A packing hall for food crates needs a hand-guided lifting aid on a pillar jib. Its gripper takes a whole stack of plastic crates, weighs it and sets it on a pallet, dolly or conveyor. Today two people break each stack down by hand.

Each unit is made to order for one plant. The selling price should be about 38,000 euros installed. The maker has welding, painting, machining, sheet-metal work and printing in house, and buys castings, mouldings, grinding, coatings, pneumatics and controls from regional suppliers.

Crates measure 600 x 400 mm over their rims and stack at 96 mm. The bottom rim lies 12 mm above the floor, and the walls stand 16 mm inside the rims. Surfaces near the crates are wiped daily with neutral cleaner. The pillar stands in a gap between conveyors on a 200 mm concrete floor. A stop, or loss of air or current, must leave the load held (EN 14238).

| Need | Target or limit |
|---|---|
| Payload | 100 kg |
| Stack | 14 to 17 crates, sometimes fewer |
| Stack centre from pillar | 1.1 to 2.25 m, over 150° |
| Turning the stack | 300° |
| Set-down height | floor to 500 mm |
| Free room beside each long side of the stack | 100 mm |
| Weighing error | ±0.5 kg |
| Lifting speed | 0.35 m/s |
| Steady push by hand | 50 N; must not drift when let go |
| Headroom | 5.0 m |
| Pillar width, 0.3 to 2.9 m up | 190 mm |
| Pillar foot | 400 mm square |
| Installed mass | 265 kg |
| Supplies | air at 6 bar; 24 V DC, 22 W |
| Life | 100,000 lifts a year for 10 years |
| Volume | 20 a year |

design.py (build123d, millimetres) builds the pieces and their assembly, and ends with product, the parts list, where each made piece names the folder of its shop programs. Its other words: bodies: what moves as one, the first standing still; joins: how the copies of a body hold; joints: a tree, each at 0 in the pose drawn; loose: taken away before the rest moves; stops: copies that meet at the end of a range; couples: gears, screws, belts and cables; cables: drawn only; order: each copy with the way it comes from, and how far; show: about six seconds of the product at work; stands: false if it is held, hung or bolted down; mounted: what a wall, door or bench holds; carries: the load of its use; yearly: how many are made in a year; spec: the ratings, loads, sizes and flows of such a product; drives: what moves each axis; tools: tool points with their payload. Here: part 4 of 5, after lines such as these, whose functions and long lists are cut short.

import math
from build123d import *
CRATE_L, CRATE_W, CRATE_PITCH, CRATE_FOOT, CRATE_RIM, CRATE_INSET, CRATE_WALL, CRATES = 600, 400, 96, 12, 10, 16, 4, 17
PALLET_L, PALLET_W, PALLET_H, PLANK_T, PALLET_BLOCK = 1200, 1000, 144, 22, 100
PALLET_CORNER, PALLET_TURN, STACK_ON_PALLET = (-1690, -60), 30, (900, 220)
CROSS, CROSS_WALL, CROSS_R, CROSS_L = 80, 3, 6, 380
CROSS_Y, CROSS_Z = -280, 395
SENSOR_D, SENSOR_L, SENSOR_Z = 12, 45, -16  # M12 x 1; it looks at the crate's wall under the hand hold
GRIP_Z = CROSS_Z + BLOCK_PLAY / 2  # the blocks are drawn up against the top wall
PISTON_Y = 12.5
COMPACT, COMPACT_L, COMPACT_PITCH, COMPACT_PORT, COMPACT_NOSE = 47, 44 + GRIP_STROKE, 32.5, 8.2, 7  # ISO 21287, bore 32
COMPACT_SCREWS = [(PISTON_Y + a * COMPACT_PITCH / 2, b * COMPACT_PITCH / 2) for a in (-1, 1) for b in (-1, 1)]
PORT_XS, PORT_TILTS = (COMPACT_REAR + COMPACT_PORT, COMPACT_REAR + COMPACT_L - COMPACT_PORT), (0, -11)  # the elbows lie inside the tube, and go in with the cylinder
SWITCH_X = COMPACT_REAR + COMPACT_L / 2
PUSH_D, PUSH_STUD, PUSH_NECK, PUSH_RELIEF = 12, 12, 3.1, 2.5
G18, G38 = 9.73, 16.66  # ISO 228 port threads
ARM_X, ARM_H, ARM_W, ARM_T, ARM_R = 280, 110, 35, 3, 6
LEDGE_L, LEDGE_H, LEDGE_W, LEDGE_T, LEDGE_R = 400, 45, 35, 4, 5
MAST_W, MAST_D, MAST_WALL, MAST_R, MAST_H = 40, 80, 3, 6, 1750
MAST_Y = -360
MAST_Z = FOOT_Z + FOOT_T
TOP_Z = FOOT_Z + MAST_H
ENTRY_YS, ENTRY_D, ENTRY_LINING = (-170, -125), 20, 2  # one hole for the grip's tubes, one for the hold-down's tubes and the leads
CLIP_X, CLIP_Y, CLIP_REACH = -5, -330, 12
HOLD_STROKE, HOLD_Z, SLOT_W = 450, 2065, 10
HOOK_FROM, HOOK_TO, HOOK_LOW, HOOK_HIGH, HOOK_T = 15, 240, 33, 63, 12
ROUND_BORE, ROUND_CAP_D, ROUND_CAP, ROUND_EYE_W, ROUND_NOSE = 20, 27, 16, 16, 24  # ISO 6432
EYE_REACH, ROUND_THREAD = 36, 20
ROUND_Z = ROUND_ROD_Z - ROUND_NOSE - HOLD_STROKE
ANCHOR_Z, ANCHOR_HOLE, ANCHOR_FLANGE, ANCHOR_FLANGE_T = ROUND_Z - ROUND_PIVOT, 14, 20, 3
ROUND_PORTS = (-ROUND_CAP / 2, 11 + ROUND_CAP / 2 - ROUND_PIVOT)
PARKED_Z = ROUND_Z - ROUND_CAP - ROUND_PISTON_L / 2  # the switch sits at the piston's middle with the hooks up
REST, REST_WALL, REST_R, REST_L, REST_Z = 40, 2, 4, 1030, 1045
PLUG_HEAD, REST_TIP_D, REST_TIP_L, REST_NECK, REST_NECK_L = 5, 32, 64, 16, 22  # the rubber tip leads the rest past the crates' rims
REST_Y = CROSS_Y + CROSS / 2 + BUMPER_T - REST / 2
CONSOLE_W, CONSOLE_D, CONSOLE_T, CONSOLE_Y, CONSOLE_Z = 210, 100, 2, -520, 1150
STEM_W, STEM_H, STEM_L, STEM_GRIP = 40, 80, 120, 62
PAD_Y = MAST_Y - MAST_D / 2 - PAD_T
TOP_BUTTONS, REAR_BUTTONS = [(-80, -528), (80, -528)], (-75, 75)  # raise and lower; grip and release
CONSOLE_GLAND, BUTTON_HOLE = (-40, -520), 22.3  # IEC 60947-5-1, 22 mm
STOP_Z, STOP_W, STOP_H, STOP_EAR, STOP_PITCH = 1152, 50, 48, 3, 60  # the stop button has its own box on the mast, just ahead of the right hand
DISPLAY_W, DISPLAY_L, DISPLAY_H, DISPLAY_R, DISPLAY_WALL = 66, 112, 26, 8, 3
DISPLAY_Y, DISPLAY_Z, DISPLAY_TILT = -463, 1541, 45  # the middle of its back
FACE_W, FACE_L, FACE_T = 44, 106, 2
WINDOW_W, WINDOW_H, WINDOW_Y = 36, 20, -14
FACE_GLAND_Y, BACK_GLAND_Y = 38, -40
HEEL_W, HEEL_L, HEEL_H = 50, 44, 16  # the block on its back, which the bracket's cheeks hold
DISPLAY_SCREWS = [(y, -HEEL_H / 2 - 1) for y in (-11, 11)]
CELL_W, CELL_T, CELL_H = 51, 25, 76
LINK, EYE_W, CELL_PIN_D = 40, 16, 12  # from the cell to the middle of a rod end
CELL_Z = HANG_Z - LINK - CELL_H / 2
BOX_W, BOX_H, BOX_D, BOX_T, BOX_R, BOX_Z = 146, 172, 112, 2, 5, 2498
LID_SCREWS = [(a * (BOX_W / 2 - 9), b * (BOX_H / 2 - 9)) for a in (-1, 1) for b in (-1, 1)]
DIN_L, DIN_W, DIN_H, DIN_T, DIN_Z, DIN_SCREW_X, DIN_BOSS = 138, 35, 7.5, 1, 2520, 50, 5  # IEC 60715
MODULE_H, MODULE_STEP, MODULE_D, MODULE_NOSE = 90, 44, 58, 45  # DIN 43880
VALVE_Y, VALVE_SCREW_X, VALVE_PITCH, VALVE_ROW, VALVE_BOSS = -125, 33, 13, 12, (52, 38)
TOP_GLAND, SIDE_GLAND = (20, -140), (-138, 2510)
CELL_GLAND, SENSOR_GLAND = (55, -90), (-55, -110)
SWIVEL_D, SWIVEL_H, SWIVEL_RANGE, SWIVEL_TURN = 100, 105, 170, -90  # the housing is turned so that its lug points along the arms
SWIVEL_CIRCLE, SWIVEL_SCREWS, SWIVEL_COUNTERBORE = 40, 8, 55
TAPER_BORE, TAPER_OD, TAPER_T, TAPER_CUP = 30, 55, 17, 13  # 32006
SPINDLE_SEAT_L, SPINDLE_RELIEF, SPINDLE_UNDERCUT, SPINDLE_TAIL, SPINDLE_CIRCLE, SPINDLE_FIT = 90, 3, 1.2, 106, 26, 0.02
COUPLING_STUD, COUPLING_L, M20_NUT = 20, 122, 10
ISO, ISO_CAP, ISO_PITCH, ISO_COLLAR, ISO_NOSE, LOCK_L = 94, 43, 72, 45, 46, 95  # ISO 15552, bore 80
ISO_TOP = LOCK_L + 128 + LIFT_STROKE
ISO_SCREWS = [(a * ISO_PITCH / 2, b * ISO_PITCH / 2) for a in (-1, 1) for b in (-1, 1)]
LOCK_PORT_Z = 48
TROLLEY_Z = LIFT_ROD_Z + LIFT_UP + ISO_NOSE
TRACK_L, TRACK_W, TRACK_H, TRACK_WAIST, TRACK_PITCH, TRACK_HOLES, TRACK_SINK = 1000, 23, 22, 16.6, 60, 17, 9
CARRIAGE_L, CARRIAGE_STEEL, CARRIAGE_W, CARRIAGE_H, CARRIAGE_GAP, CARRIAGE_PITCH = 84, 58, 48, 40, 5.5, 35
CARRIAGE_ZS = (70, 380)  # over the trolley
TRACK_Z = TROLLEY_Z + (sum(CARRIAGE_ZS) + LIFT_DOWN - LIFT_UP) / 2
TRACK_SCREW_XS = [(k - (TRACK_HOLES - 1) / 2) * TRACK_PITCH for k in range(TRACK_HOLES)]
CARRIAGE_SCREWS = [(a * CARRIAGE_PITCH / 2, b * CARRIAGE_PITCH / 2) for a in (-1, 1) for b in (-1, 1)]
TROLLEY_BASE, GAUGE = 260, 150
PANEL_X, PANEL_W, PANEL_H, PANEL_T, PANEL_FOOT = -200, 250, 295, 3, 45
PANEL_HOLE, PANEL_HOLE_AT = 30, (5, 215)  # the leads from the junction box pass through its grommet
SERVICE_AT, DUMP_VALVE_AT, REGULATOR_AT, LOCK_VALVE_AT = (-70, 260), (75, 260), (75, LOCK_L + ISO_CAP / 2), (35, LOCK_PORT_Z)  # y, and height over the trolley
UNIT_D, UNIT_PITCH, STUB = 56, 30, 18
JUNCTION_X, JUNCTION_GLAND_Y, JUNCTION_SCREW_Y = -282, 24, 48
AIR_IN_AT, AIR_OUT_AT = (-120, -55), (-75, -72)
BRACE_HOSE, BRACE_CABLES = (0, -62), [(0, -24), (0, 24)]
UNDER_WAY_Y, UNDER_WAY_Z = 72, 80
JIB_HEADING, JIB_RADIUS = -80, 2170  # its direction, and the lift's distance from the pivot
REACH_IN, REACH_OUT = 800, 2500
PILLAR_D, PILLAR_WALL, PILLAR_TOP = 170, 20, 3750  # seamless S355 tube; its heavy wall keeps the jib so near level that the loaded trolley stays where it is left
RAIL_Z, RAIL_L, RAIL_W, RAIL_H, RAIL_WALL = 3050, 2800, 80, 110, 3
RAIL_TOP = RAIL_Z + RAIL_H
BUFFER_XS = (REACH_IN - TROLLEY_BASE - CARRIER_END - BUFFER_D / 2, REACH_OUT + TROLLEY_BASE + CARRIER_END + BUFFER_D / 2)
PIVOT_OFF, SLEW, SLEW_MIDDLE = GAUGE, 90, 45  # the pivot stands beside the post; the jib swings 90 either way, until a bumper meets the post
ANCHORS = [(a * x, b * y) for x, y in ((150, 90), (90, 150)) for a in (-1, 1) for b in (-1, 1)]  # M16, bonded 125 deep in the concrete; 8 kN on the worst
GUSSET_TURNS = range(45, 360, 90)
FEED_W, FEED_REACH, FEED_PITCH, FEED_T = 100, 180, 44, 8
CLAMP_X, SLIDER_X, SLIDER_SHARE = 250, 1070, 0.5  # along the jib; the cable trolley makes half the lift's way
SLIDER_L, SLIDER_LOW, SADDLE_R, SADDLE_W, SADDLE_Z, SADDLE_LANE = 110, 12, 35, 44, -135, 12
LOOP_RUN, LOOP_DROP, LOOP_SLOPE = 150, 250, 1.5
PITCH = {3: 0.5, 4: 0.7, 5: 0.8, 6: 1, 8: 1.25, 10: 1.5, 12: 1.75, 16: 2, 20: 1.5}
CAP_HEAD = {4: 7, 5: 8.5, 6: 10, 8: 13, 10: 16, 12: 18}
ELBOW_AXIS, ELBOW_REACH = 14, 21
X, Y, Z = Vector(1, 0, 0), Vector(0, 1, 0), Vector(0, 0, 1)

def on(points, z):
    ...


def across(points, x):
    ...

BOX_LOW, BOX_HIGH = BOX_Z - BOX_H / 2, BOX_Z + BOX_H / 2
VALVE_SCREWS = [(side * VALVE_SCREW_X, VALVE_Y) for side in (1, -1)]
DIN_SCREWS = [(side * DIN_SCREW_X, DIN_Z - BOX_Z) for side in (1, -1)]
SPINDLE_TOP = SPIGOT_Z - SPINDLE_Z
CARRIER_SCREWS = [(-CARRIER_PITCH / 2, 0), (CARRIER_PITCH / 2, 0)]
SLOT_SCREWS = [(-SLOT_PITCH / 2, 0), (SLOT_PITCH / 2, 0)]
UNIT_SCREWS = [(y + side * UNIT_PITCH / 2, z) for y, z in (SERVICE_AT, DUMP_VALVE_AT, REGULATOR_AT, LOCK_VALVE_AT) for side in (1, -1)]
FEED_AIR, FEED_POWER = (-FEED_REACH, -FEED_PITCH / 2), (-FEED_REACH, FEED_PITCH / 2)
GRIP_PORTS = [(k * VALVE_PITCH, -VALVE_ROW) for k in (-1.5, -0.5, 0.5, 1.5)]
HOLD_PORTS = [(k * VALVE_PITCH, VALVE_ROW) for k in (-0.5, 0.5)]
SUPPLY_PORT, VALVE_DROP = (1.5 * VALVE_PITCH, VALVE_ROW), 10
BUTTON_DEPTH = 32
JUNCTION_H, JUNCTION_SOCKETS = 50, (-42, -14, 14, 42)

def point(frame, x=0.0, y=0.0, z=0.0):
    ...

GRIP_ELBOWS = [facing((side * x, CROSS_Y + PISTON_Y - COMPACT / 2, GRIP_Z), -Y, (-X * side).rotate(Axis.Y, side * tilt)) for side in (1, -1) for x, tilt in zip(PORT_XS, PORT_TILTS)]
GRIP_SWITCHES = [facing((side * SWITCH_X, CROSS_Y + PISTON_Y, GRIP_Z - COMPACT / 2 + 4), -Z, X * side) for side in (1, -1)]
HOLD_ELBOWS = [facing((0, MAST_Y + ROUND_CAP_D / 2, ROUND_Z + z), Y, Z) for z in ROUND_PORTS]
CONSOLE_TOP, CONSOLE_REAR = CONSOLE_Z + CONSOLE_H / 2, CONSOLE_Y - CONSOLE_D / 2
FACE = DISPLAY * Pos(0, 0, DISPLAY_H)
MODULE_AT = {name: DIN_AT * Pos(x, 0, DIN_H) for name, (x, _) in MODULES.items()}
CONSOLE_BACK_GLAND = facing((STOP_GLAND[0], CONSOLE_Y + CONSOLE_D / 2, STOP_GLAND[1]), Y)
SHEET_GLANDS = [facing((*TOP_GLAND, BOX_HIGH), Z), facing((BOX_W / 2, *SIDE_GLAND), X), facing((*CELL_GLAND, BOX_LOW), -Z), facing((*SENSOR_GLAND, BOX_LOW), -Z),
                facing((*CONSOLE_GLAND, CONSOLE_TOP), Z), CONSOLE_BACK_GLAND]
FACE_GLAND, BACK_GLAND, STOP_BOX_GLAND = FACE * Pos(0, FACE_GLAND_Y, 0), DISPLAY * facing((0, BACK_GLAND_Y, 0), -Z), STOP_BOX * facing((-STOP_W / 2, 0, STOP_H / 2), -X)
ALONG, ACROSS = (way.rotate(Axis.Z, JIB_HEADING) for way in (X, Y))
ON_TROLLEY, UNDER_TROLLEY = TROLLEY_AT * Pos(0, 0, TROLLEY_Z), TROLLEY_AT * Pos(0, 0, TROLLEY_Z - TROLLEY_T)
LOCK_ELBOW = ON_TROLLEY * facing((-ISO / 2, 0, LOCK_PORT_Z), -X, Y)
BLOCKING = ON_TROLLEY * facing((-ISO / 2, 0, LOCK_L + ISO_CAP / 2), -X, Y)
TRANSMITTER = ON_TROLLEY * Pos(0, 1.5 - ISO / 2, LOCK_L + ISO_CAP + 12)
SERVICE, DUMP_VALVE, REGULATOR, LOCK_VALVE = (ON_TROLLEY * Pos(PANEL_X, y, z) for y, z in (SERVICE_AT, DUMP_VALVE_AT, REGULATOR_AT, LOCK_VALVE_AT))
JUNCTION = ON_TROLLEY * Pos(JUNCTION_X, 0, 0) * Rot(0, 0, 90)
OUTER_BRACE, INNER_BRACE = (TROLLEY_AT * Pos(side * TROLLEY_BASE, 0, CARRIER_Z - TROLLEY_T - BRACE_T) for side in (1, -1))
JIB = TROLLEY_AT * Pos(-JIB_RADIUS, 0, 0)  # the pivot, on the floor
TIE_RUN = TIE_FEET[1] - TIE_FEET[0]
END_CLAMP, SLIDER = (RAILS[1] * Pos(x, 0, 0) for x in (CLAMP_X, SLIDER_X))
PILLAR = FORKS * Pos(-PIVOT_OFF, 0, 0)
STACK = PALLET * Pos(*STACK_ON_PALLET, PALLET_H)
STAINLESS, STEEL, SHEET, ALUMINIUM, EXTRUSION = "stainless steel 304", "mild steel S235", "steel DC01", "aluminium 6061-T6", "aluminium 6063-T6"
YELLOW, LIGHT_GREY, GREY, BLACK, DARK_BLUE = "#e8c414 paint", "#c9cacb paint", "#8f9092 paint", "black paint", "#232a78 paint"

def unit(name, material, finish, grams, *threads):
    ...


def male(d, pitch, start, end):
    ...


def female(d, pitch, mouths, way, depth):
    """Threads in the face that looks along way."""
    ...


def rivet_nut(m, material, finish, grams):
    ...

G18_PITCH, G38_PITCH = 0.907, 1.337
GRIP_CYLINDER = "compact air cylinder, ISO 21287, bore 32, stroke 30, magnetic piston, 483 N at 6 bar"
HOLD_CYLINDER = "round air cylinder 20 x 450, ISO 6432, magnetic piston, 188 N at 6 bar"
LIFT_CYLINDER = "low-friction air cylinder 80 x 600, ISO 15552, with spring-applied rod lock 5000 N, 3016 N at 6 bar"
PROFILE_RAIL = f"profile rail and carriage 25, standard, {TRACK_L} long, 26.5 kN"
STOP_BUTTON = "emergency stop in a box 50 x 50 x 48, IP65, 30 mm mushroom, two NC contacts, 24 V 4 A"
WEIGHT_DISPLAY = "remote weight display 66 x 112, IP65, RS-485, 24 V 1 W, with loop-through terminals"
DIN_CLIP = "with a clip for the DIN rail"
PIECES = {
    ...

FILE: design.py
    "Rod end": unit("rod end ISO 12240-4 with M12 stud, 19 kN", "steel", "zinc steel", 85, male(12, 1.75, -LINK - 14, -21)),
    "Rod eye": unit("female rod end M8, right-hand, bore 8", "steel", "zinc steel", 43, *female(8, 1.25, [(0, 0, -EYE_REACH)], -Z, 17)),
    "Profile rail": unit(PROFILE_RAIL, "bearing steel", "steel", 3210),
    "Rail carriage": unit(PROFILE_RAIL, "bearing steel", "steel", 510, *female(6, 1, on(CARRIAGE_SCREWS, CARRIAGE_H), Z, 8)),
    "Jib rail": unit(f"aluminium light crane rail {RAIL_W} x {RAIL_H}, {RAIL_L} long, drilled for end stops", EXTRUSION, "aluminium", 14160),
    **{name: unit(f"rail carrier 250 kg, polyamide wheels on sealed ball bearings, with {rollers}", "steel", "zinc steel", grams, *female(12, 1.75, on(CARRIER_SCREWS, 0), -Z, 19))
       for name, rollers, grams in (("Wheel carrier", "guide and counter rollers", 2000), ("Floating carrier", "counter rollers", 1970))},
    "Cable trolley": unit("cable trolley for the crane rail, with saddle and clamp for two lines to 12 mm, 10 kg", "PA6", "#b86a1e plastic", 225),
    "End clamp": unit("festoon end saddle for two lines to 12 mm, with a clip for the crane rail", "PA6", "grey plastic", 180),
    "Slot bar": unit("T-slot bar 14, 80 long, 2 x M10", "steel", "zinc steel", 195, *female(10, 1.5, on(SLOT_SCREWS, -2), Z, 16)),
    "Rest plug": unit("tube end plug or cap, plug for tube 40 x 40 x 1-2.5", "LDPE", "grey plastic", 10),
    "Column plug": unit("tube end plug for tube 80 x 80 x 3-4", "LDPE", "black plastic", 42),
    "Threaded plug": unit("threaded tube plug M10 for tube 40 x 40 x 2", "PA6", "grey plastic", 22, *female(10, PITCH[10], [(0, 0, PLUG_HEAD)], Z, PLUG_HEAD + 13)),
    "Rest tip": unit("waisted rubber buffer 32 x 64 with M10 stud", "rubber", "#3a3a3c rubber", 55, male(10, PITCH[10], 0, -16)),
    "Panel grommet": unit("rubber grommet for a 30 mm hole in 3 mm sheet", "rubber EPDM", "black rubber", 3),
    "Hand grip": unit("rubber hand grip 22 x 30 x 104", "rubber", "black rubber", 45),
    "Cable clip": unit("nylon cable clip for 7 mm, one screw M3", "PA6", "black plastic", 2),
    "Cable gland": unit("polyamide cable gland M16 x 1.5, IP68, for cables to 10 mm", "PA6", "black plastic", 6.4, male(16, 1.5, 0, -8)),
    "Hose gland": unit("polyamide cable gland M20 x 1.5, IP68, for cables to 13 mm", "PA6", "black plastic", 11, male(20, 1.5, 0, -8)),
    "Small rivet nut": rivet_nut(5, "stainless steel", "stainless steel", 1.6),
    "Entry grommet": unit("rubber grommet for a 20 mm hole in 3 mm sheet, bore 16", "rubber EPDM", "black rubber", 1.5),
    "Gland nut": unit("gland lock nut M16 x 1.5, nylon", "PA6", "black plastic", 1.3, *female(16, 1.5, [(0, 0, 0)], -Z, 5)),
    "Button nut": unit("panel nut M22 x 1, 25 across flats, 3 high", "brass", "nickel", 4, *female(22, 1, [(0, 0, 0)], -Z, 3)),

    "Grip cylinder": unit(GRIP_CYLINDER, "aluminium", "aluminium", 312, *female(6, 1, on([(y - PISTON_Y, z) for y, z in COMPACT_SCREWS], COMPACT_L), Z, 12),
                          *female(G18, G18_PITCH, [(0, -COMPACT / 2, z) for z in (COMPACT_PORT, COMPACT_L - COMPACT_PORT)], -Y, 7.5)),
    "Grip piston": unit(GRIP_CYLINDER, "stainless steel", "chrome", 56, *female(8, 1.25, [(0, 0, 0)], Z, 14)),
    "Hold-down cylinder": unit(HOLD_CYLINDER, "stainless steel", "stainless steel", 310, *female(G18, G18_PITCH, [(0, ROUND_CAP_D / 2, z) for z in ROUND_PORTS], Y, 7)),
    "Hold-down piston": unit(HOLD_CYLINDER, "stainless steel", "chrome", 225, male(8, 1.25, ROUND_THREAD, 0)),
    "Lift cylinder": unit(LIFT_CYLINDER, "aluminium", "aluminium", 8200, *female(10, 1.5, on(ISO_SCREWS, 0), -Z, 18), *female(G18, G18_PITCH, [(-ISO / 2, 0, LOCK_PORT_Z)], -X, 8),
                          *female(G38, G38_PITCH, [(-ISO / 2, 0, z) for z in (LOCK_L + ISO_CAP / 2, ISO_TOP - ISO_CAP / 2)], -X, 10)),
    "Lift piston": unit(LIFT_CYLINDER, "steel", "chrome", 3600, male(20, 1.5, -40, 0)),
    "Floating coupling": unit("self-aligning rod coupling M20 x 1.5, 10 kN", "steel", "zinc steel", 900, male(20, 1.5, 36, 0), *female(20, 1.5, [(0, 0, COUPLING_L)], Z, 32)),
    "Elbow": unit("push-in elbow G1/8, 6 mm tube, swivelling, 10 bar", "PBT", "black plastic", 13, male(G18, G18_PITCH, 0, -6)),
    "Blocking valve": unit("piloted check valve with flow control and manual bleed, G3/8, 10 mm tube, 10 bar", "aluminium", "black anodised aluminium", 90, male(G38, G38_PITCH, 0, -8)),
    "Silencer": unit("exhaust throttle with sintered silencer G3/8", "bronze", "bronze", 35, male(G38, G38_PITCH, 0, -8)),
    "Valve terminal": unit("valve terminal, two 5/2 with two coils each, 24 V 1 W a coil, inlet check valve, flow controls, pressure switch, 8 bar", "aluminium", "dark grey plastic", 260, *female(4, 0.7, [(x, 0, 0) for x, _ in VALVE_SCREWS], -Z, 8)),
    **{name: unit(what, "aluminium", finish, grams, *female(5, 0.8, [(0, side * UNIT_PITCH / 2, 0) for side in (1, -1)], -X, 12)) for name, what, finish, grams in (
        ("Filter regulator", "air service unit G3/8: lockable shut-off, 5 micron filter, regulator 10 bar, gauge, soft start", "grey plastic", 900),
        ("Dump valve", "solenoid dump valve 3/2 G3/8, normally closed, with silencer, 24 V 2 W, 10 bar", "black plastic", 320),
        ("Balance regulator", "proportional pressure regulator 0 to 6 bar, 0 to 10 V, 24 V 4 W, with pressure sensor", "dark grey plastic", 450),
        ("Lock valve", "solenoid valve 3/2, normally closed, 24 V 2 W, 8 bar", "black plastic", 150))},
    "Air inlet": unit("lockable bulkhead ball valve G1/2 to 12 mm tube, M20 x 1.5, 16 bar", "brass", "nickel", 220, male(20, 1.5, 0, -14)),

    "Load cell": unit("S-type load cell 300 kg, C3, 350 ohm, 2 mV/V, M12, IP67", "stainless steel", "stainless steel", 620, *(t for side in (1, -1) for t in female(12, 1.75, [(0, 0, side * CELL_H / 2)], Z * side, 16))),
    "Crate sensor": unit("diffuse optical sensor M12 x 1, 24 V 20 mA, NPN, IP67", "brass", "nickel", 25, male(SENSOR_D, 1, 0, 12 - SENSOR_L)),
    "Grip switch": unit("two-point cylinder position sensor with a clip for its slot, 24 V 15 mA, NPN", "PA6", "black plastic", 5),
    "Hold-down switch": unit("cylinder position sensor with a clip for bore 20, 24 V 10 mA, NPN", "PA6", "black plastic", 8),
    "Lift position sensor": unit("magnetic linear position encoder 600 mm with a clip for the cylinder's slot, 24 V 30 mA, 0 to 10 V", "aluminium", "black plastic", 240),
    "Control box": unit("sealed steel enclosure 146 x 172 x 112, IP66, cut out by its maker", "steel", LIGHT_GREY, 1470, *female(4, PITCH[4], on(LID_SCREWS, BOX_D), Z, 8),
                        *female(4, PITCH[4], on(DIN_SCREWS, BOX_T + DIN_BOSS), Z, DIN_BOSS + 1)),
    "Control lid": unit("lid with gasket for the enclosure 146 x 172", "steel", LIGHT_GREY, 510),
    "DIN rail": unit("top-hat rail 35 x 7.5, 138 long", "steel", "zinc steel", 48),
    "Fuse terminal": unit(f"fuse terminal with a 5 x 20 fuse, 2 A slow, {DIN_CLIP}", "PA6", "grey plastic", 25),
    "PLC": unit(f"compact PLC 24 V 4 W, 12 inputs, 8 outputs 0.5 A, 2 analogue inputs, 1 analogue output, RS-485, {DIN_CLIP}", "polycarbonate", "light grey plastic", 250),
    "Safety relay": unit(f"two-channel safety relay 24 V 2 W, 2 NO 6 A, {DIN_CLIP}", "polycarbonate", "yellow plastic", 110),
    "Cell transmitter": unit(f"weighing transmitter for a 350 ohm cell, 24 V 2 W, RS-485, {DIN_CLIP}", "polycarbonate", "dark grey plastic", 70),
    "Display housing": unit(WEIGHT_DISPLAY, "polycarbonate", "#e8c414 plastic", 170, *(t for side in (1, -1) for t in female(5, PITCH[5], across(DISPLAY_SCREWS, side * HEEL_W / 2), X * side, 10)),
                            *female(16, 1.5, [(0, BACK_GLAND_Y, 0)], -Z, DISPLAY_WALL)),
    "Display face": unit(WEIGHT_DISPLAY, "polycarbonate", "black plastic", 35, *female(16, 1.5, [(0, FACE_GLAND_Y, 0)], Z, FACE_T + 4)),
    "Push button": unit("stainless push button for a 22 mm hole, 1 NO, 24 V 2 A, IP67", "stainless steel", "stainless steel", 30, male(22, 1, 0, -16)),
    "Stop button": unit(STOP_BUTTON, "PA6", "red plastic", 25, male(22, 1, 0, -16)),
    "Stop box": unit(STOP_BUTTON, "polycarbonate", "#e8c414 plastic", 95, *female(22, 1, [(0, 0, STOP_H)], Z, 16), *female(16, 1.5, [(-STOP_W / 2, 0, STOP_H / 2)], -X, 10)),
    "Junction box": unit("junction box IP67 with terminals and four M12 sockets, 24 V 4 A", "PBT", "light grey plastic", 280, *female(8, 1.25, [(side * JUNCTION_SCREW_Y, 0, 0) for side in (1, -1)], -Z, 14)),
    "Power inlet": unit("M12 panel connector, A-coded, 4 pins, 24 V 4 A, M16 x 1.5", "brass", "nickel", 18, male(16, 1.5, 0, -8)),

    "Pallet": {**unit("pool pallet 1200 x 1000", "pine", "#a8402c paint", 28000), "prop": True},
    "Crate": {**unit("stacking crate 600 x 400", "HDPE", "#2e1c18 plastic", 1200), "prop": True},
}
PIECES["Spindle"]["threads"] = [male(TAPER_BORE, 1.5, -SPINDLE_SEAT_L - SPINDLE_RELIEF, -SPINDLE_TAIL), *female(20, 1.5, [(0, 0, SPINDLE_TOP)], Z, COUPLING_STUD + 3)]


# ======================================================================== order of assembly

def copies(name, first=1, last=None, step=1):
    return [f"{name}-{k}" for k in range(first, (last or first) + 1, step)]


def put(names, way=None, travel=0):
    names = [names] if isinstance(names, str) else names
    return {"put": names, **({"from": list(way), "travel": travel} if way else {})}


def aside(group, steps, way=None, travel=0):
    """Builds a group on the bench, then brings it in."""
    return [{"group": group, "steps": steps}, put(f"@{group}", way, travel)]


def share(name, count, k):
    """The k-th set of count copies."""
    return copies(name, count * (k - 1) + 1, count * k)


def fitted(steps):
    return [name for step in steps for name in (fitted(step["steps"]) if "group" in step else step["put"]) if name[0] != "@"]


HANDS = ((1, "right", X), (2, "left", -X))


def grip_drive_steps(k, hand, out):
    return [
        *aside(f"{hand} grip drive", [
            put(f"Guide block-{k}"), put(share("Plain bush", 2, 2 * k - 1), out, 20), put(share("Plain bush", 2, 2 * k), -out, 20),
            *aside(f"{hand} grip cylinder", [put([f"Grip cylinder-{k}", f"Grip piston-{k}"]), put(share("Elbow", 2, k), -Y, 15), put(f"Grip switch-{k}", -Z, 10), put(f"Push rod-{k}", out, 20)], -out, 140),
            put(share("Grip cylinder screw", 4, k), out, 95)], out, 190),
        put(share("Deck screw", 2, k), Z, 30)]


def arm_steps(k, hand, out):
    return [
        *aside(f"{hand} slide", [put(f"Slide block-{k}"), put(share("Grip rod", 2, k), -out, 45), put(copies("Rod screw", 3 * k - 2, 3 * k - 1), out, 40)], out, 160),
        put(f"Rod screw-{3 * k}", out, 40),
        *aside(f"{hand} arm", [
            put(f"Arm-{k}"), put(share("Arm tip", 2, k), -out, 100), put(f"Arm wall-{k}", -out, 70), put(f"Ledge-{k}", -out, 10), put(share("Ledge screw", 2, k), -out, 12),
            put(f"Rim keeper-{k}", -out, 10), put(share("Rim keeper screw", 2, k), -out, 40), put(f"Wear strip-{k}", -out, 10), put(share("Strip screw", 3, k), -out, 35), put(f"Grip pad-{k}", -out, 10)], out, 290),
        put(share("Arm screw", 4, k), out, 20), put(f"Corner cap-{k}", -Y, 10), put(share("Washer", 2, k), -Y, 15), put(share("Cap screw", 2, k), -Y, 40)]


GRIPPER_STEPS = [
    put("Cross tube-1"), put("Deck-1", Z, 10), put(copies("Small rivet nut", 1, 4), -Z, 14), put(copies("Small rivet nut", 5, 6), Y, 14), *(step for hand in HANDS for step in grip_drive_steps(*hand)),
    put("Crate sensor-1", Y, 40), put("Front bumper-1", Y, 20), put(copies("Bumper screw", 1, 2), Y, 35), *(step for hand in HANDS for step in arm_steps(*hand))]

DISPLAY_UP = Z.rotate(Axis.X, DISPLAY_TILT)
MAST_STEPS = [
    put("Mast-1"), put("Mast foot-1", -Z, 10), put("Mitre plate-1", Y + Z, 10), put("Top arm-1", Y + Z, 20), put("Top arm tip-1", Y, 10),
    put(copies("Mast pad", 1, 2), Y, 10), put(copies("Mast pad", 3, 4), -Y, 10),
    *aside("hold-down cylinder", [put(["Hold-down cylinder-1", "Hold-down piston-1"]), put("Hold-down switch-1", X, 15), put("Rod eye nut-1", Z, 25), put("Rod eye-1", Z, 25), put(copies("Elbow", 5, 6), Y, 10)], -Z, 1650),
    put("Anchor bush-1", X, 15), put("Anchor bush-2", -X, 15), put("Anchor bolt-1", -X, 65), put("Anchor nut-1", X, 20),
    put("Switch cover-1", -X, 5), put(copies("Cover screw", 1, 2), -X, 10), put(copies("Switch cover", 2, 3), X, 5), put(copies("Cover screw", 3, 6), X, 10),
    put("Glide-1", Y, 15), put("Glide-2", -Y, 15), put("Collar plate-1", X, 10), put("Collar plate-2", -X, 10), put(copies("Collar bolt", 1, 4), -X, 75), put("Collar pin-1", -X, 75), put(copies("Collar nut", 1, 5), X, 15),
    put("Hook-1", X, 10), put("Hook-2", -X, 10), put(copies("Washer", 5, 6), X, 5), put(copies("Washer", 7, 8), -X, 5), put(copies("Hook screw", 1, 2), X, 25), put(copies("Hook screw", 3, 4), -X, 25),
    *aside("gripper", GRIPPER_STEPS, -Z, 20), put(copies("Foot washer", 1, 4), Z, 5), put(copies("Foot bolt", 1, 4), Z, 30), put("Belly cover-1", -Z, 90), put(copies("Belly screw", 1, 4), -Z, 20),
    put(copies("Rest bracket", 1, 2), Y, 10), *aside("stack rest", [put("Stack rest-1"), put("Rest plug-1", Z, 15), put("Threaded plug-1", -Z, 15), put("Rest tip-1", -Z, 20)], Y, 10), put(copies("Rest screw", 1, 4), Y, 100),
    put("Handle stem-1", -Y, 10), put(copies("Stem screw", 1, 2), -Y, 150), put("Console base-1", -Y, 120), put("Handle bar-1", X, 350), put("Handle set screw-1", -Y, 30),
    put("Hand grip-1", X, 105), put("Hand grip-2", -X, 105), put(copies("Console screw", 3, 4), -Z, 12),
    *aside("console", [
        put("Console shell-1"), put(copies("Push button", 1, 2), Z, 35), put(copies("Push button", 3, 4), -Y, 35), put("Cable gland-5", Z, 20), put("Cable gland-6", Y, 10),
        put([*copies("Button nut", 1, 2), "Gland nut-5"], -Z, 32), put(copies("Button nut", 3, 4), Y, 32), put("Gland nut-6", -Y, 10)], Z, 85),
    put(copies("Console screw", 1, 2), Z, 12),
    *aside("stop box", [put(["Stop box-1", "Stop button-1"]), put("Cable gland-9", -Y, 10)], X, 10), put(copies("Stop box screw", 1, 2), X, 55),
    put("Display bracket-1", -Y, 10), put(copies("Display bracket screw", 1, 2), -Y, 80),
    *aside("display", [put(["Display housing-1", "Display face-1"]), put("Cable gland-7", DISPLAY_UP, 10), put("Cable gland-8", -DISPLAY_UP, 10)], DISPLAY_UP, 30),
    put(copies("Display screw", 1, 2), X, 12), put(copies("Display screw", 3, 4), -X, 12), put(copies("Entry grommet", 1, 2), Z, 6), put("Cable clip-1", Z, 5), put("Clip screw-1", Z, 12)]

MODULE_NAMES = ["Fuse terminal-1", "PLC-1", "Safety relay-1", "Cell transmitter-1"]
HEAD_STEPS = [
    put("Weigh plate-1"), put("Cell clevis-1", Z, 10), put("Clevis screw-1", -Z, 35),
    *aside("load cell", [put("Load cell-1"), *aside("upper link", [put("Rod end-1"), put("Cell nut-1", -Z, 25)], Z, 20), *aside("lower link", [put("Rod end-2"), put("Cell nut-2", Z, 25)], -Z, 20)], Z, 40),
    put("Clevis pin-1", -X, 60), put("Clevis nut-1", X, 20), put(copies("Weigh rod", 1, 4), Z, 35), put(copies("Weigh plate screw", 1, 4), -Z, 35),
    *aside("head block", [put("Head block-1"), put(copies("Ball bush", 1, 4), -Z, 50), put("Bush retainer-1", -Z, 5), put(copies("Retainer screw", 1, 2), -Z, 20), put(copies("Ball bush", 5, 8), Z, 50)], Z, 310),
    put("Hanger pin-1", -Y, 95), put("Bush retainer-2", Z, 30), put("Rod yoke-1", Z, 25), put(copies("Yoke screw", 1, 4), Z, 45),
    put("Head cap-1", Z, 50), put(copies("Head screw", 1, 4), Z, 90), put("Oil plug-1", -Y, 12),
    put("Control box-1", -Y, 10), put(copies("Box screw", 1, 3), -Y, 130), put("DIN rail-1", -Y, 110), put(copies("DIN rail screw", 1, 2), -Y, 15),
    put(copies("Cable gland", 3, 4), -Z, 10), put(copies("Gland nut", 3, 4), Z, 25), {"put": ["Valve terminal-1"], "path": [[0, 0, 26], [0, -70, 0]]}, put(copies("Valve screw", 1, 2), -Z, 10),
    *(put(name, -Y, 105) for name in MODULE_NAMES), put("Cable gland-1", Z, 10), put("Cable gland-2", X, 10), put("Gland nut-1", -Z, 10), put("Gland nut-2", -X, 10),
    put("Control lid-1", -Y, 20), put(copies("Lid screw", 1, 4), -Y, 10),
    *aside("swivel", [
        put("Swivel housing-1"), put("Bearing cup-1", Z, 30), put("Bearing cup-2", -Z, 45), put("Bearing cone-1", Z, 30), put("Swivel seal-1", Z, 10), put("Spindle-1", Z, 100), put("Bearing cone-2", -Z, 45), put("Spindle nut-1", -Z, 30),
        put("Swivel lug-1", Y, 25), put("Lug set screw-1", Z, 15)], Z, 20),
    put(copies("Swivel screw", 1, SWIVEL_SCREWS), Z, 120)]

CARRIAGE_NAMES = copies("Rail carriage", 1, 2)
COVERED = [f"Rail screw-{k}" for k, x in enumerate(TRACK_SCREW_XS, 1) if any(abs(TRACK_Z + x - TROLLEY_Z - z) < CARRIAGE_L / 2 + CAP_HEAD[6] for z in CARRIAGE_ZS)]
LIFT_STEPS = [
    put("Lift plate-1"), put("Inner column-1", Z, 10), put(["Profile rail-1", *CARRIAGE_NAMES], ALONG, 10), put([name for name in copies("Rail screw", 1, TRACK_HOLES) if name not in COVERED], ALONG, 35),
    {**put(COVERED, ALONG, 35), "aside": {name: [0, 0, 2 * TRACK_PITCH] for name in CARRIAGE_NAMES}},
    *aside("swivel stop", [put("Swivel peg-1"), put("Swivel buffer-1", Z, 90)], -Z, 35), put("Peg nut-1", Z, 20)]
COUPLING_STEPS = [put("Coupling nut-2", -Z, 45), put("Floating coupling-1", -Z, 35), put("Coupling nut-1", -Z, 35)]
KEEPER_STEPS = [put("Keeper plate-1", -ACROSS, 10), put(copies("Keeper bolt", 1, 2), -ACROSS, 30), {"put": copies("Keeper nut", 1, 2), "path": [list(ACROSS * 20), [0, 0, 60]]}, put("Column plug-1", Z, 15)]

TROLLEY_STEPS = [
    put("Trolley frame-1"), put(copies("Trolley leg", 1, 4), -Z, 45),
    *aside("lift cylinder", [put(["Lift cylinder-1", "Lift piston-1"]), put(["Blocking valve-1", "Silencer-1", "Elbow-7"], -ALONG, 12), put("Lift position sensor-1", -ACROSS, 5)], Z, 400),
    put(copies("Lift cylinder screw", 1, 4), -Z, 30),
    *aside("air panel", [put("Air panel-1"), put(["Filter regulator-1", "Dump valve-1", "Balance regulator-1", "Lock valve-1", "Panel grommet-1"], ALONG, 8), put(copies("Unit screw", 1, len(UNIT_SCREWS)), -ALONG, 12)], Z, 10),
    put(copies("Panel screw", 1, 2), Z, 15), put("Junction box-1", Z, 10), put(copies("Junction screw", 1, 2), -Z, 25), put(["Hose gland-1", *copies("Cable gland", 10, 12)], -Z, 10),
    *COUPLING_STEPS, *aside("lift", [*LIFT_STEPS, *aside("head", HEAD_STEPS, -Z, 20), put(copies("Spindle screw", 1, 4), Z, 40)], -Z, 1250),
    *aside("guide post", [put("Post foot-1"), put("Guide post-1", Z, 10)], ALONG, 250), put(copies("Carriage screw", 1, 8), ALONG, 75), put(copies("Post screw", 1, 6), -Z, 340), *KEEPER_STEPS,
    put(copies("Wheel carrier", 1, 2), ACROSS, 60), put(copies("Floating carrier", 1, 2), -ACROSS, 60), put(copies("Trolley brace", 1, 2), -Z, 10), put(copies("Trolley screw", 1, 8), -Z, 30),
    put(["Hose gland-2", *copies("Cable gland", 13, 15)], -Z, 10)]

FLANKS = ((1, ACROSS), (2, -ACROSS))
DOWN_THE_TIE = TIE_RUN.normalized().rotate(Axis.Z, JIB_HEADING)


def buffer_steps(k, out):
    return [put(f"Rail buffer-{2 * k - 1}", -ALONG, BUFFER_XS[0]), put(f"Rail buffer-{2 * k}", ALONG, 140), put(share("Buffer bolt", 2, k), out, 105), put(share("Buffer nut", 2, k), -out, 25)]


def tie_steps(k, out):
    ends = [step for n, way in ((2 * k - 1, -DOWN_THE_TIE), (2 * k, DOWN_THE_TIE)) for step in (put(f"Tie rod nut-{n}", way, 45), put(f"Fork head-{n}", way, 35))]
    return [*aside(f"tie {k}", [put(f"Tie rod-{k}"), *ends], Z, 60), put(share("Tie pin", 2, k), out, 60), put(share("Tie washer", 2, k), -out, 25), put(share("Tie pin nut", 2, k), -out, 25)]


JIB_STEPS = [
    *aside("trolley", TROLLEY_STEPS), put(copies("Jib rail", 1, 2), -ALONG, RAIL_L / 2), put("Cable trolley-1", -ALONG, SLIDER_X), put("End clamp-1", -ALONG, CLAMP_X),
    *(step for flank in FLANKS for step in buffer_steps(*flank)), put(copies("Slot bar", 1, 2), -ALONG, 100), put(copies("Slot bar", 3, 4), ALONG, 100),
    *aside("king post", [
        put("King post-1"), put("Pivot lug-1", -Z, 10), put("Spreader-1", Z, 10), put(copies("Tie lug", 1, 2), Z, 10), put("Rail angle-1", ALONG, 10),
        put("Pivot bush-1", -Z, 20), put("Pivot bush-2", Z, 20), put(copies("Slew bumper", 1, 2), -ALONG, 30), put(copies("Bumper nut", 1, 2), ALONG, 25)], -ALONG, 110),
    *aside("tip angle", [put("Rail angle-2"), put(copies("Tie lug", 3, 4), Z, 10)], ALONG, 110), put(copies("Slot screw", 1, 8), Z, 30),
    *(step for flank in FLANKS for step in tie_steps(*flank))]

TO_THE_PIVOT = ALONG.rotate(Axis.Z, SLEW_MIDDLE)
ORDER = [
    put(copies("Floor anchor", 1, len(ANCHORS))),
    *aside("post", [
        put("Base plate-1"), put("Jib post-1", Z, 10), *(put(f"Gusset-{k}", TO_THE_PIVOT.rotate(Axis.Z, turn) + Z, 15) for k, turn in enumerate(GUSSET_TURNS, 1)),
        put(copies("Fork plate", 1, 4), TO_THE_PIVOT, 40), put("Feed plate-1", Z, 10), put(["Air inlet-1", "Power inlet-1"], Z, 20)], Z, 50),
    put(copies("Floor washer", 1, len(ANCHORS)), Z, 30), put(copies("Floor nut", 1, len(ANCHORS)), Z, 30), put("Thrust washer-1", TO_THE_PIVOT, 60),
    *aside("jib", JIB_STEPS, ALONG, 100), put(copies("Pivot pin", 1, 2), Z, 65), put(copies("Pivot nut", 1, 2), -Z, 25),
    *aside("mast", MAST_STEPS, -Z, 20), put(copies("Mast flange screw", 1, 4), -Z, 100),
    put("Pallet-1", -X, 100), *(put(crate, Z, 20) for crate in copies("Crate", 1, CRATES))]


# ======================================================================== what moves as one

ARMS = {f"{hand} arm": [*fitted(arm_steps(k, hand, out)), f"Grip piston-{k}", f"Push rod-{k}"] for k, hand, out in HANDS}
HOLD_DOWN = ["Hold-down piston-1", "Rod eye nut-1", "Rod eye-1", "Collar pin-1", *copies("Glide", 1, 2), *copies("Collar plate", 1, 2), *copies("Collar bolt", 1, 4), *copies("Collar nut", 1, 5),
             *copies("Hook", 1, 2), *copies("Hook screw", 1, 4), *copies("Washer", 5, 8)]
LIFT = [*(name for name in fitted(LIFT_STEPS + COUPLING_STEPS + KEEPER_STEPS) if name not in CARRIAGE_NAMES), "Lift piston-1", "Spindle-1", "Spindle nut-1", *copies("Spindle screw", 1, 4), *copies("Bearing cone", 1, 2)]
TOOL = [name for name in [*fitted(HEAD_STEPS + MAST_STEPS), *copies("Mast flange screw", 1, 4)] if name not in [*LIFT, *HOLD_DOWN, *ARMS["right arm"], *ARMS["left arm"]]]
TROLLEY = [name for name in fitted(TROLLEY_STEPS) if name not in LIFT + TOOL]
SLEWING = [name for name in fitted(JIB_STEPS) if name not in [*LIFT, *TOOL, *TROLLEY, "Cable trolley-1"]]


def joined(how, host, *names):
    return [[name, host, how] for name in names]


JOINS = [
    # TIG for the stainless pieces, MAG fillets for the rest; the stainless foot is welded to the mast with 309L filler and left bare
    # The seams of mast and top arm run all round and through the wall; those at mitre plate and tip are ground flush, and the foot's 3 mm fillet reaches 6 up the mast
    *joined("weld", "Cross tube-1", "Deck-1"),
    *(join for k in (1, 2) for join in joined("weld", f"Arm-{k}", f"Arm wall-{k}", *share("Arm tip", 2, k)) + joined("weld", f"Arm wall-{k}", *share("Arm tip", 2, k)) + joined("glue", f"Wear strip-{k}", f"Grip pad-{k}")),
    *joined("weld", "Mast-1", "Mast foot-1", "Mitre plate-1", *copies("Mast pad", 1, 4)),
    *joined("weld", "Top arm-1", "Mitre plate-1", "Top arm tip-1"),
    *joined("weld", "Lift plate-1", "Inner column-1"),
    *joined("weld", "Post foot-1", "Guide post-1"),
    *joined("weld", "Trolley frame-1", *copies("Trolley leg", 1, 4)),
    *joined("weld", "King post-1", "Pivot lug-1", "Spreader-1", "Rail angle-1"),
    *joined("weld", "Rail angle-1", "Pivot lug-1"),
    *joined("weld", "Spreader-1", *copies("Tie lug", 1, 2)),
    *joined("weld", "Rail angle-2", *copies("Tie lug", 3, 4)),
    *joined("weld", "Jib post-1", "Base plate-1", "Feed plate-1", *copies("Gusset", 1, 4), *copies("Fork plate", 1, 4)),
    *joined("weld", "Base plate-1", *copies("Gusset", 1, 4)),
    *joined("press", "Pivot lug-1", "Pivot bush-1"),
    *joined("press", "Spreader-1", "Pivot bush-2"),
    *joined("clamp", "Jib rail-2", "End clamp-1"),
    *joined("press", "Air panel-1", "Panel grommet-1"),
    *(join for k in (1, 2) for join in joined("press", f"Guide block-{k}", *share("Plain bush", 4, k)) + joined("clamp", f"Grip cylinder-{k}", f"Grip switch-{k}")),
    *joined("clamp", "Hold-down cylinder-1", "Hold-down switch-1"),
    *joined("clamp", "Lift cylinder-1", "Lift position sensor-1"),
    *joined("press", "Stack rest-1", "Rest plug-1", "Threaded plug-1"),
    *joined("press", "Handle bar-1", *copies("Hand grip", 1, 2)),
    *joined("crimp", "Cross tube-1", *copies("Small rivet nut", 1, 6)),
    *joined("press", "Top arm-1", *copies("Entry grommet", 1, 2)),
    *joined("clamp", "DIN rail-1", *MODULE_NAMES),
    *joined("press", "Swivel housing-1", *copies("Bearing cup", 1, 2), "Swivel seal-1"),
    *joined("press", "Spindle-1", *copies("Bearing cone", 1, 2)),
    *joined("press", "Inner column-1", "Column plug-1"),
    *([f"Crate-{k + 1}", f"Crate-{k}", "rests"] for k in range(1, CRATES)),
]


# ======================================================================== tubes and cables

def laid(body, d, *corners):
    """Stations along straight runs, with bends of a little over three diameters."""
    corners = [Vector(p) for p in corners]
    ways = [(b - a).normalized() for a, b in zip(corners, corners[1:])]
    stations = [(corners[0], ways[0])]
    for corner, before, after in zip(corners[1:], ways, ways[1:]):
        reach = 3.4 * d * math.tan(math.radians(before.get_angle(after)) / 2)
        stations += [(corner - before * reach, before), (corner + after * reach, after)]
    return [[body, list(p), list(way)] for p, way in [*stations, (corners[-1], ways[-1])]]


def hung(body, *stations, frame=Location()):
    return [[body, list(point(frame, *p)), list((point(frame, *way) - frame.position).normalized())] for p, way in stations]


def line(d, finish, *stretches):
    return {"d": d, "finish": finish, "through": [station for stretch in stretches for station in stretch]}


def fixed(body, d, finish, *corners):
    return line(d, finish, laid(body, d, *corners))


def over_trolley(*corners):
    return [point(ON_TROLLEY, *p) for p in corners]


def terminal(name, x, row, out=0):
    """On the upper (1) or lower (-1) step of a unit on the DIN rail."""
    return point(MODULE_AT[name], x, row * (MODULE_H + MODULE_NOSE) / 4, MODULE_STEP - 3 + out)


def under(name, x, down=0):
    """A terminal in the underside of such a unit."""
    return point(MODULE_AT[name], x, -MODULE_H / 2 - down, MODULE_STEP / 2 + 3)


BLUE, DARK = "#2f4fc0 plastic", "black rubber"
PORT_Z = BOX_LOW + BOX_T - VALVE_DROP + 12
LANES = [6.1 * k for k in (-1.5, -0.5, 0.5, 1.5)]
LAYER, LAYER_Z = 6.6, TOP_Z - 25  # the lines lie in four layers in the top arm: two pairs of grip tubes, the leads, the hold-down's tubes


def feeder(d, finish, inlet, start, lane, gland, *on_trolley):
    """Down from the post's top and round it, over both saddles with a loop after each, and up through the inner brace."""
    r, (x, y) = SADDLE_R + d / 2, gland
    rising, falling = (1, 0, LOOP_SLOPE), (1, 0, -LOOP_SLOPE)
    down = [((0, lane, SADDLE_Z + r), X), ((r * math.cos(math.radians(30)), lane, SADDLE_Z + r / 2), X.rotate(Axis.Y, 60)), ((LOOP_RUN, lane, SADDLE_Z - LOOP_DROP), falling)]
    up = [((-LOOP_RUN, lane, SADDLE_Z - LOOP_DROP), rising), ((-r * math.cos(math.radians(30)), lane, SADDLE_Z + r / 2), X.rotate(Axis.Y, -60))]
    return line(d, finish, hung("post", ((*inlet, PILLAR_TOP + FEED_T - start), -Z), ((*inlet, RAIL_TOP + 60), -Z), ((-60, lane - 150, RAIL_Z - 10), (1, -0.6, -0.4)), frame=PILLAR),
                hung("jib", ((-SLIDER_L, lane, SADDLE_Z + r + 10), (1, 0, -0.2)), *down, frame=END_CLAMP), hung("festoon", *up, *down, frame=SLIDER),
                hung("trolley", ((x - LOOP_RUN, y - 40, -LOOP_DROP - 50), rising), frame=INNER_BRACE), laid("trolley", d, point(INNER_BRACE, x, y, -40), point(INNER_BRACE, x, y, 110), *on_trolley))

def to_outer_brace(d, gland, *corners):
    """Along under the trolley's frame, past the column, and down through a gland."""
    side = math.copysign(UNDER_WAY_Y, gland[1])
    return laid("trolley", d, *corners, *over_trolley((TROLLEY_BASE, side, -UNDER_WAY_Z)), point(OUTER_BRACE, *gland, 90), point(OUTER_BRACE, *gland, -40))


def junction_lead(k, d, reach, *rest):
    """From a socket through the panel's grommet, and straight on as far as reach."""
    plug = point(JUNCTION, JUNCTION_SOCKETS[k], 0, JUNCTION_H + 20)
    y, z = PANEL_HOLE_AT[0] + (-3.5, 3.5)[k > 1], PANEL_HOLE_AT[1] + (3.5, -3.5)[k in (1, 2)]
    return fixed("trolley", d, DARK, plug, plug + Z * 60, *over_trolley((JUNCTION_X + 20, y, z), (reach, y, z)), *rest)


def down_the_mast(x, layer, mast_y):
    """In at a grommet, which two layers share, along the top arm and through the mitre plate."""
    y, z = ENTRY_YS[layer // 2] + (layer % 2 - 0.5) * LAYER, LAYER_Z - layer * LAYER
    return [(x, y, z + 75), (x, y, z), (x, mast_y, z)]


def grip_tube(k):
    x, outer = LANES[k], k in (0, 3)
    elbow = GRIP_ELBOWS[2 * (x < 0) + outer]
    port_x, port_y = GRIP_PORTS[k][0], VALVE_Y + GRIP_PORTS[k][1]
    y = MAST_Y + (-8 if outer else 8)
    corner = point(elbow, (PORT_XS[outer] - abs(x)) / math.cos(math.radians(PORT_TILTS[outer])), 0, ELBOW_AXIS)
    mast_x, mast_y = math.copysign(LAYER / 2, x), MAST_Y - 27 - LAYER * outer
    return fixed("tool", 6, BLUE, (port_x, port_y, PORT_Z), (port_x, port_y, BOX_LOW - 70), *down_the_mast(mast_x, 0 if outer else 1, mast_y), (mast_x, mast_y, ANCHOR_Z - 100), (x, y, MAST_Z + 100),
                 (x, y, corner.Z), corner, point(elbow, 8, 0, ELBOW_AXIS))


def hold_down_tube(k):
    x, y = (0, 11)[k], MAST_Y + ROUND_CAP_D / 2 + ELBOW_AXIS
    port_x, port_y = HOLD_PORTS[k][0], VALVE_Y + HOLD_PORTS[k][1]
    past = [(x, y, ROUND_Z - 100), point(HOLD_ELBOWS[k], 100, 0, ELBOW_AXIS)] if k else []
    return fixed("tool", 6, BLUE, (port_x, port_y, PORT_Z), (port_x, port_y, BOX_LOW - 70), *down_the_mast((k - 0.5) * LAYER, 3, MAST_Y + 8), (x, y, HOLD_Z + 10), *past, point(HOLD_ELBOWS[k], 8, 0, ELBOW_AXIS))


def sensor_lead(k, *rest):
    gland, x = Vector(*SENSOR_GLAND, BOX_LOW) + Vector(2.3, 0, 0).rotate(Axis.Z, 90 * k + 135), (-41, -36, -26, -31)[k]
    return fixed("tool", 3, DARK, under("PLC", x), under("PLC", x, 14), gland + Z * 18, gland - Z * 50, *down_the_mast((k - 1.5) * LAYER / 2, 2, MAST_Y - 19), *rest)


def gripper_lead(k, x, *rest):
    y, z = MAST_Y + 26, CROSS_Z + 14
    return sensor_lead(k, (LANES[k], MAST_Y - 19, ANCHOR_Z - 60), (x, y, MAST_Z + 140), (x, y, z), (x, CROSS_Y - 22, z), *rest)


def switch_lead(k, side):
    switch = GRIP_SWITCHES[side < 0]
    return gripper_lead(k, 5 * side, point(switch, 14 - SWITCH_X, 0, 3), point(switch, -17, 0, 3))


def cores(gland, k, name, x, row):
    """Some cores of the cable that ends in a gland of the control box."""
    start = gland * Rot(0, 0, 120 * k)
    return fixed("tool", 2.4, DARK, point(start, 2.2, 0, -8), point(start, 2.2, 0, -20 - 3 * k), terminal(name, x, row, 24), terminal(name, x, row))


def jumper(out, start, end):
    return fixed("tool", 2, DARK, terminal(*start, 1), terminal(*start, 1, out), terminal(*end, 1, out), terminal(*end, 1))


def console_pair(k, *corners):
    start = Vector(*CONSOLE_GLAND, CONSOLE_TOP - 8) + Vector(2.2, 0, 0).rotate(Axis.Z, 60 * k)
    return fixed("tool", 2, DARK, start, (start.X, start.Y, Vector(corners[0]).Z), *corners)


LOW_WAY, TAB_Z, TAB_Y = CONSOLE_Z - 24, CONSOLE_TOP - BUTTON_DEPTH, CONSOLE_REAR + BUTTON_DEPTH
WAY_Y = PAD_Y - STEM_L - 15
BEHIND_STEM = (-STEM_W / 2 - 5, WAY_Y, LOW_WAY)
DISPLAY_IN, DISPLAY_OUT, STOP_IN = (point(gland, 0, 0, -8) for gland in (FACE_GLAND, BACK_GLAND, CONSOLE_BACK_GLAND))
CLIP_AT = Vector(CLIP_X, CLIP_Y, TOP_Z + 6)

# Supply rails
#   Air, 6 bar: inlet on the post, 12 mm hose on the festoon, service unit on the trolley.
#     Dump valve, balance regulator, 10 mm tube, piloted check valve, lift cylinder. The dump valve's outlet pilots the check valve; the lock valve frees the rod lock.
#     8 mm hose to the valve terminal; 6 mm tubes to both grip cylinders and to the hold-down. Its two 5/2 valves keep their place without current, and its check valve keeps their air.
#   24 V DC, 2 A, from the plant's supply: inlet on the post, 8 mm cable on the festoon, junction box, trunk cable, fuse terminal (2 A slow), then PLC, safety relay and transmitter. It draws 0.9 A.
#     Both contacts of the stop button go to the safety relay, which the PLC reads and resets. One of its outputs feeds the lock valve: the rod lock closes, and grip and hold-down stay as they are.
#     The other feeds the dump valve, which takes the supply off the lift, so that the check valve shuts. Either holds the load alone.
# Drivers and inputs, all on the control box's DIN rail
#   Lift: 0 to 10 V from the PLC to the balance regulator; its pressure and the lift position come back as 0 to 10 V; trunk cable and junction box.
#   Rod lock (the brake) and dump valve, 85 mA each: PLC outputs through the safety relay, trunk cable and junction box.
#   Grip close and open, hold-down down and up, 42 mA each: PLC outputs, lead to the valve terminal. The same lead brings its pressure switch back: the stack is held.
#   Load cell: screened cable to the weighing transmitter, RS-485 on to PLC and display. Crate sensor, two grip sensors, hold-down sensor (hooks up): PLC inputs, 3 mm leads through the mast.
#   Display, four buttons and the stop button's two loops: 7 mm operator cable to the display, on to the console, and a 5 mm lead from there to the stop box.
# After a stop the dump valve opens first, with the rod still locked: the regulator reads the cylinder and brings it to the weighed load, and only then is the rod freed.
# The balance pressure is latched once the load is weighed, so the tool floats under the hand. Throttles on both ports damp the lift, and over 500 mm/s the rod lock is dropped.
# The grip shuts only while the crate sensor sees a crate. The PLC opens it only while the cell reads -3 to 10 kg and the lift's pressure is that of the empty tool,
# and its opening coil is fed through both rear buttons in series.
# Each outlet of the grip's valve is doubled in the terminal's base, and the four sensor leads share a gland with a four-hole insert; neither is drawn
CABLES = [
    feeder(12, BLUE, FEED_AIR, 5, -SADDLE_LANE, BRACE_HOSE, *over_trolley((*AIR_IN_AT, -90), (*AIR_IN_AT, 45)), point(SERVICE, UNIT_D / 2, -40, -135), point(SERVICE, UNIT_D / 2, -40, -35)),
    feeder(8, DARK, FEED_POWER, 8, SADDLE_LANE, BRACE_CABLES[0], point(JUNCTION, -JUNCTION_GLAND_Y, 0, -90), point(JUNCTION, -JUNCTION_GLAND_Y, 0, 20)),

    fixed("trolley", 10, BLUE, point(SERVICE, UNIT_D / 2, 63), point(DUMP_VALVE, UNIT_D / 2, -33)),
    fixed("trolley", 10, BLUE, point(DUMP_VALVE, UNIT_D / 2, 0, -28), point(REGULATOR, UNIT_D / 2, 0, 83)),
    fixed("trolley", 10, BLUE, point(REGULATOR, UNIT_D + 8), point(BLOCKING, REGULATOR_AT[0], 0, 20), point(BLOCKING, 20, 0, 20)),
    fixed("trolley", 6, BLUE, point(DUMP_VALVE, UNIT_D + 8), point(DUMP_VALVE, 100), point(BLOCKING, 0, -80, 28), point(BLOCKING, 0, -20, 28)),
    fixed("trolley", 6, BLUE, point(SERVICE, UNIT_D / 2, 40, -33), point(SERVICE, UNIT_D / 2, 40, LOCK_VALVE_AT[1] - SERVICE_AT[1]), point(LOCK_VALVE, UNIT_D / 2, -33)),
    fixed("trolley", 6, BLUE, point(LOCK_VALVE, UNIT_D + 8, 12), point(LOCK_ELBOW, LOCK_VALVE_AT[0] + 12, 0, ELBOW_AXIS), point(LOCK_ELBOW, 8, 0, ELBOW_AXIS)),
    junction_lead(0, 4, -110, point(TRANSMITTER, -70, -7, -45), point(TRANSMITTER, 0, -7, -45), point(TRANSMITTER, 0, -7)),
    junction_lead(1, 5, -150, *over_trolley((-150, 0, 150)), point(LOCK_VALVE, UNIT_D / 2, 0, 77), point(LOCK_VALVE, UNIT_D / 2, 0, 45)),
    junction_lead(2, 5, PANEL_X + UNIT_D / 2, point(REGULATOR, UNIT_D / 2, -66.5, 55), point(REGULATOR, UNIT_D / 2, -45, 55)),
    junction_lead(3, 5, -125, *over_trolley((-125, 30, 360)), point(DUMP_VALVE, UNIT_D / 2, 0, 100), point(DUMP_VALVE, UNIT_D / 2, 0, 54)),

    line(8, BLUE, to_outer_brace(8, BRACE_CABLES[0], point(SERVICE, UNIT_D + 8, 40), point(SERVICE, 110, 40), *over_trolley((-70, -95, 240), (*AIR_OUT_AT, 190), (*AIR_OUT_AT, -UNDER_WAY_Z))),
         hung("trolley", ((130, -260, 2800), (1, 0, -0.3)), ((230, -250, 2870), Z), ((170, -265, 2930), -X), ((130, -280, 2860), (0.3, 0.2, -1))),  # a spare turn for lift and swivel
         hung("tool", ((295, -150, 2600), -Z), ((215, -150, 2440), (-1, 0, -1.2)), ((70, -125, 2295), -X), ((SUPPLY_PORT[0], VALVE_Y + VALVE_ROW, 2350), Z), ((SUPPLY_PORT[0], VALVE_Y + VALVE_ROW, PORT_Z), Z))),
    line(8, BLUE, to_outer_brace(8, BRACE_CABLES[1], point(JUNCTION, JUNCTION_GLAND_Y, 0, 20), point(JUNCTION, JUNCTION_GLAND_Y, 0, -UNDER_WAY_Z), *over_trolley((-160, UNDER_WAY_Y, -UNDER_WAY_Z))),
         hung("tool", ((330, -165, 2680), (0.2, 0, -1)), ((250, -175, 2490), -X), ((160, -170, 2650), (-0.2, 0, 1)), ((90, -155, 2790), -X)),
         laid("tool", 8, (*TOP_GLAND, 2700), point(SHEET_GLANDS[0], 0, 0, -8))),

    cores(SHEET_GLANDS[0], 0, "relay", 3, 1), cores(SHEET_GLANDS[0], 1, "PLC", 10, 1), cores(SHEET_GLANDS[0], 2, "fuse", -2, 1),
    cores(SHEET_GLANDS[1], 0, "relay", 0, -1), cores(SHEET_GLANDS[1], 2, "PLC", 20, -1),
    jumper(10, ("fuse", 2), ("PLC", -30)), jumper(10, ("PLC", 35), ("relay", -4)), jumper(15, ("PLC", 28), ("cell", 0)),
    fixed("tool", 5, DARK, (CELL_W / 2 + 12, 0, CELL_Z), (62, 0, CELL_Z), (*CELL_GLAND, CELL_Z), (*CELL_GLAND, DIN_Z - MODULE_H / 2)),
    fixed("tool", 5, DARK, (30, VALVE_Y, BOX_LOW + BOX_T + 42), terminal("PLC", 40, -1, 19.5), terminal("PLC", 40, -1)),
    *(grip_tube(k) for k in range(4)),
    *(hold_down_tube(k) for k in range(2)),
    switch_lead(0, -1),
    gripper_lead(1, 0, (0, CROSS_Y - 8, CROSS_Z + SENSOR_Z), (0, CROSS_Y + CROSS / 2 + 12 - SENSOR_L, CROSS_Z + SENSOR_Z)),
    switch_lead(2, 1),
    sensor_lead(3, (LANES[3], MAST_Y - 19, PARKED_Z + 100), (MAST_W / 2 - MAST_WALL - 1.8, MAST_Y, PARKED_Z + 55), (MAST_W / 2 - MAST_WALL - 1.8, MAST_Y, PARKED_Z + 12)),

    line(7, DARK, laid("tool", 7, point(SHEET_GLANDS[1], 0, 0, -8), point(SHEET_GLANDS[1], 0, 0, 30)),
         hung("tool", ((150, -115, 2455), -Z), ((30, -230, 2225), (-0.6, -1, -0.6)), (CLIP_AT + Y * 15, -Y), (CLIP_AT - Y * 70, -Y), ((0, -520, 2100), (0, -0.55, -1)), ((0, -569, 1910), -Z), ((0, -535, 1720), (0, 0.2, -1)),
              (point(FACE_GLAND, 0, 0, 30), -DISPLAY_UP), (DISPLAY_IN, -DISPLAY_UP))),
    fixed("tool", 2.4, DARK, DISPLAY_IN, point(FACE_GLAND, 0, 0, -19), point(FACE, 0, WINDOW_Y + WINDOW_H / 2 + 3, -12)),
    fixed("tool", 2.4, DARK, point(FACE, 0, WINDOW_Y - WINDOW_H / 2 - 3, -8), point(FACE, 0, BACK_GLAND_Y, -8), DISPLAY_OUT),
    fixed("tool", 7, DARK, DISPLAY_OUT, point(BACK_GLAND, 0, 0, 45), (*CONSOLE_GLAND, CONSOLE_TOP + 90), (*CONSOLE_GLAND, CONSOLE_TOP - 8)),
    console_pair(2, (TOP_BUTTONS[0][0] + 4, TOP_BUTTONS[0][1], CONSOLE_Z - 10), (TOP_BUTTONS[0][0] + 4, TOP_BUTTONS[0][1], TAB_Z)),
    console_pair(3, (REAR_BUTTONS[0] + 4, TAB_Y + 12, CONSOLE_Z), (REAR_BUTTONS[0] + 4, TAB_Y, CONSOLE_Z)),
    console_pair(5, Vector(BEHIND_STEM) + Z * 3, (STOP_IN.X - 1.5, WAY_Y, LOW_WAY + 3), STOP_IN - X * 1.5),
    console_pair(4, BEHIND_STEM, (STOP_IN.X + 1.5, WAY_Y, LOW_WAY), STOP_IN + X * 1.5),
    line(5, DARK, hung("tool", (STOP_IN, Y), (point(CONSOLE_BACK_GLAND, 0, 0, 21), Y), (point(STOP_BOX_GLAND, 0, 0, 21), Y), (point(STOP_BOX_GLAND, 0, 0, -10), Y))),
    console_pair(0, Vector(BEHIND_STEM) - Z * 3, (78, WAY_Y + 4, LOW_WAY - 3), (REAR_BUTTONS[1] - 4, TAB_Y + 16, CONSOLE_Z), (REAR_BUTTONS[1] - 4, TAB_Y, CONSOLE_Z)),
    console_pair(1, Vector(BEHIND_STEM) - Z * 6, (60, WAY_Y, LOW_WAY - 6), (TOP_BUTTONS[1][0] - 4, TOP_BUTTONS[1][1], LOW_WAY), (TOP_BUTTONS[1][0] - 4, TOP_BUTTONS[1][1], TAB_Z)),
]

LOAD_AT = [0, REST_Y + REST / 2 + CRATE_L / 2, GRIP_Z - ARM_H / 2 + LEDGE_T]
AT_RIM, DIP, RAISED = PALLET_H + CRATE_FOOT - LOAD_AT[2], 4, 340
ON_TOP_CRATE = HOLD_Z + HOOK_LOW - LOAD_AT[2] - CRATES * CRATE_PITCH
AIR = 0.6  # N/mm2
LIFT_PULL, GRIP_PULL, HOLD_PULL = (round(AIR * math.pi / 4 * (bore ** 2 - rod ** 2)) for bore, rod in ((80, 25), (32, PUSH_D), (ROUND_BORE, 8)))
SLEW_ENDS, TROLLEY_ENDS = [SLEW_MIDDLE - SLEW, SLEW_MIDDLE + SLEW], [REACH_IN - JIB_RADIUS, REACH_OUT - JIB_RADIUS]
SWIVEL_ENDS = [JIB_HEADING - SWIVEL_TURN + end * SWIVEL_RANGE for end in (-1, 1)]
RUN_IN, RUN_IN_STEP = 750, 125


def beside_stack(gap):
    """How jib, trolley and swivel stand when the gripper faces the stack across a gap."""
    x, y, _ = point(JIB.inverse() * STACK, LOAD_AT[1] + 2 + gap)
    slew = math.degrees(math.atan2(y, x))
    return {"slew": slew, "trolley": math.hypot(x, y) - JIB_RADIUS, "swivel": PALLET_TURN + 90 - slew}


product = {
    "name": "Crate stack gripper with built-in scale, on an air-balanced lift and a pillar jib",
    "yearly": 20,
    "pieces": PIECES,
    "bodies": {"post": [], "jib": SLEWING, "festoon": ["Cable trolley-1"], "trolley": TROLLEY, "lift": LIFT, "tool": TOOL, **ARMS, "hold-down": HOLD_DOWN, "pallet": ["Pallet-1"], "stack": copies("Crate", 1, CRATES)},
    "joins": JOINS,
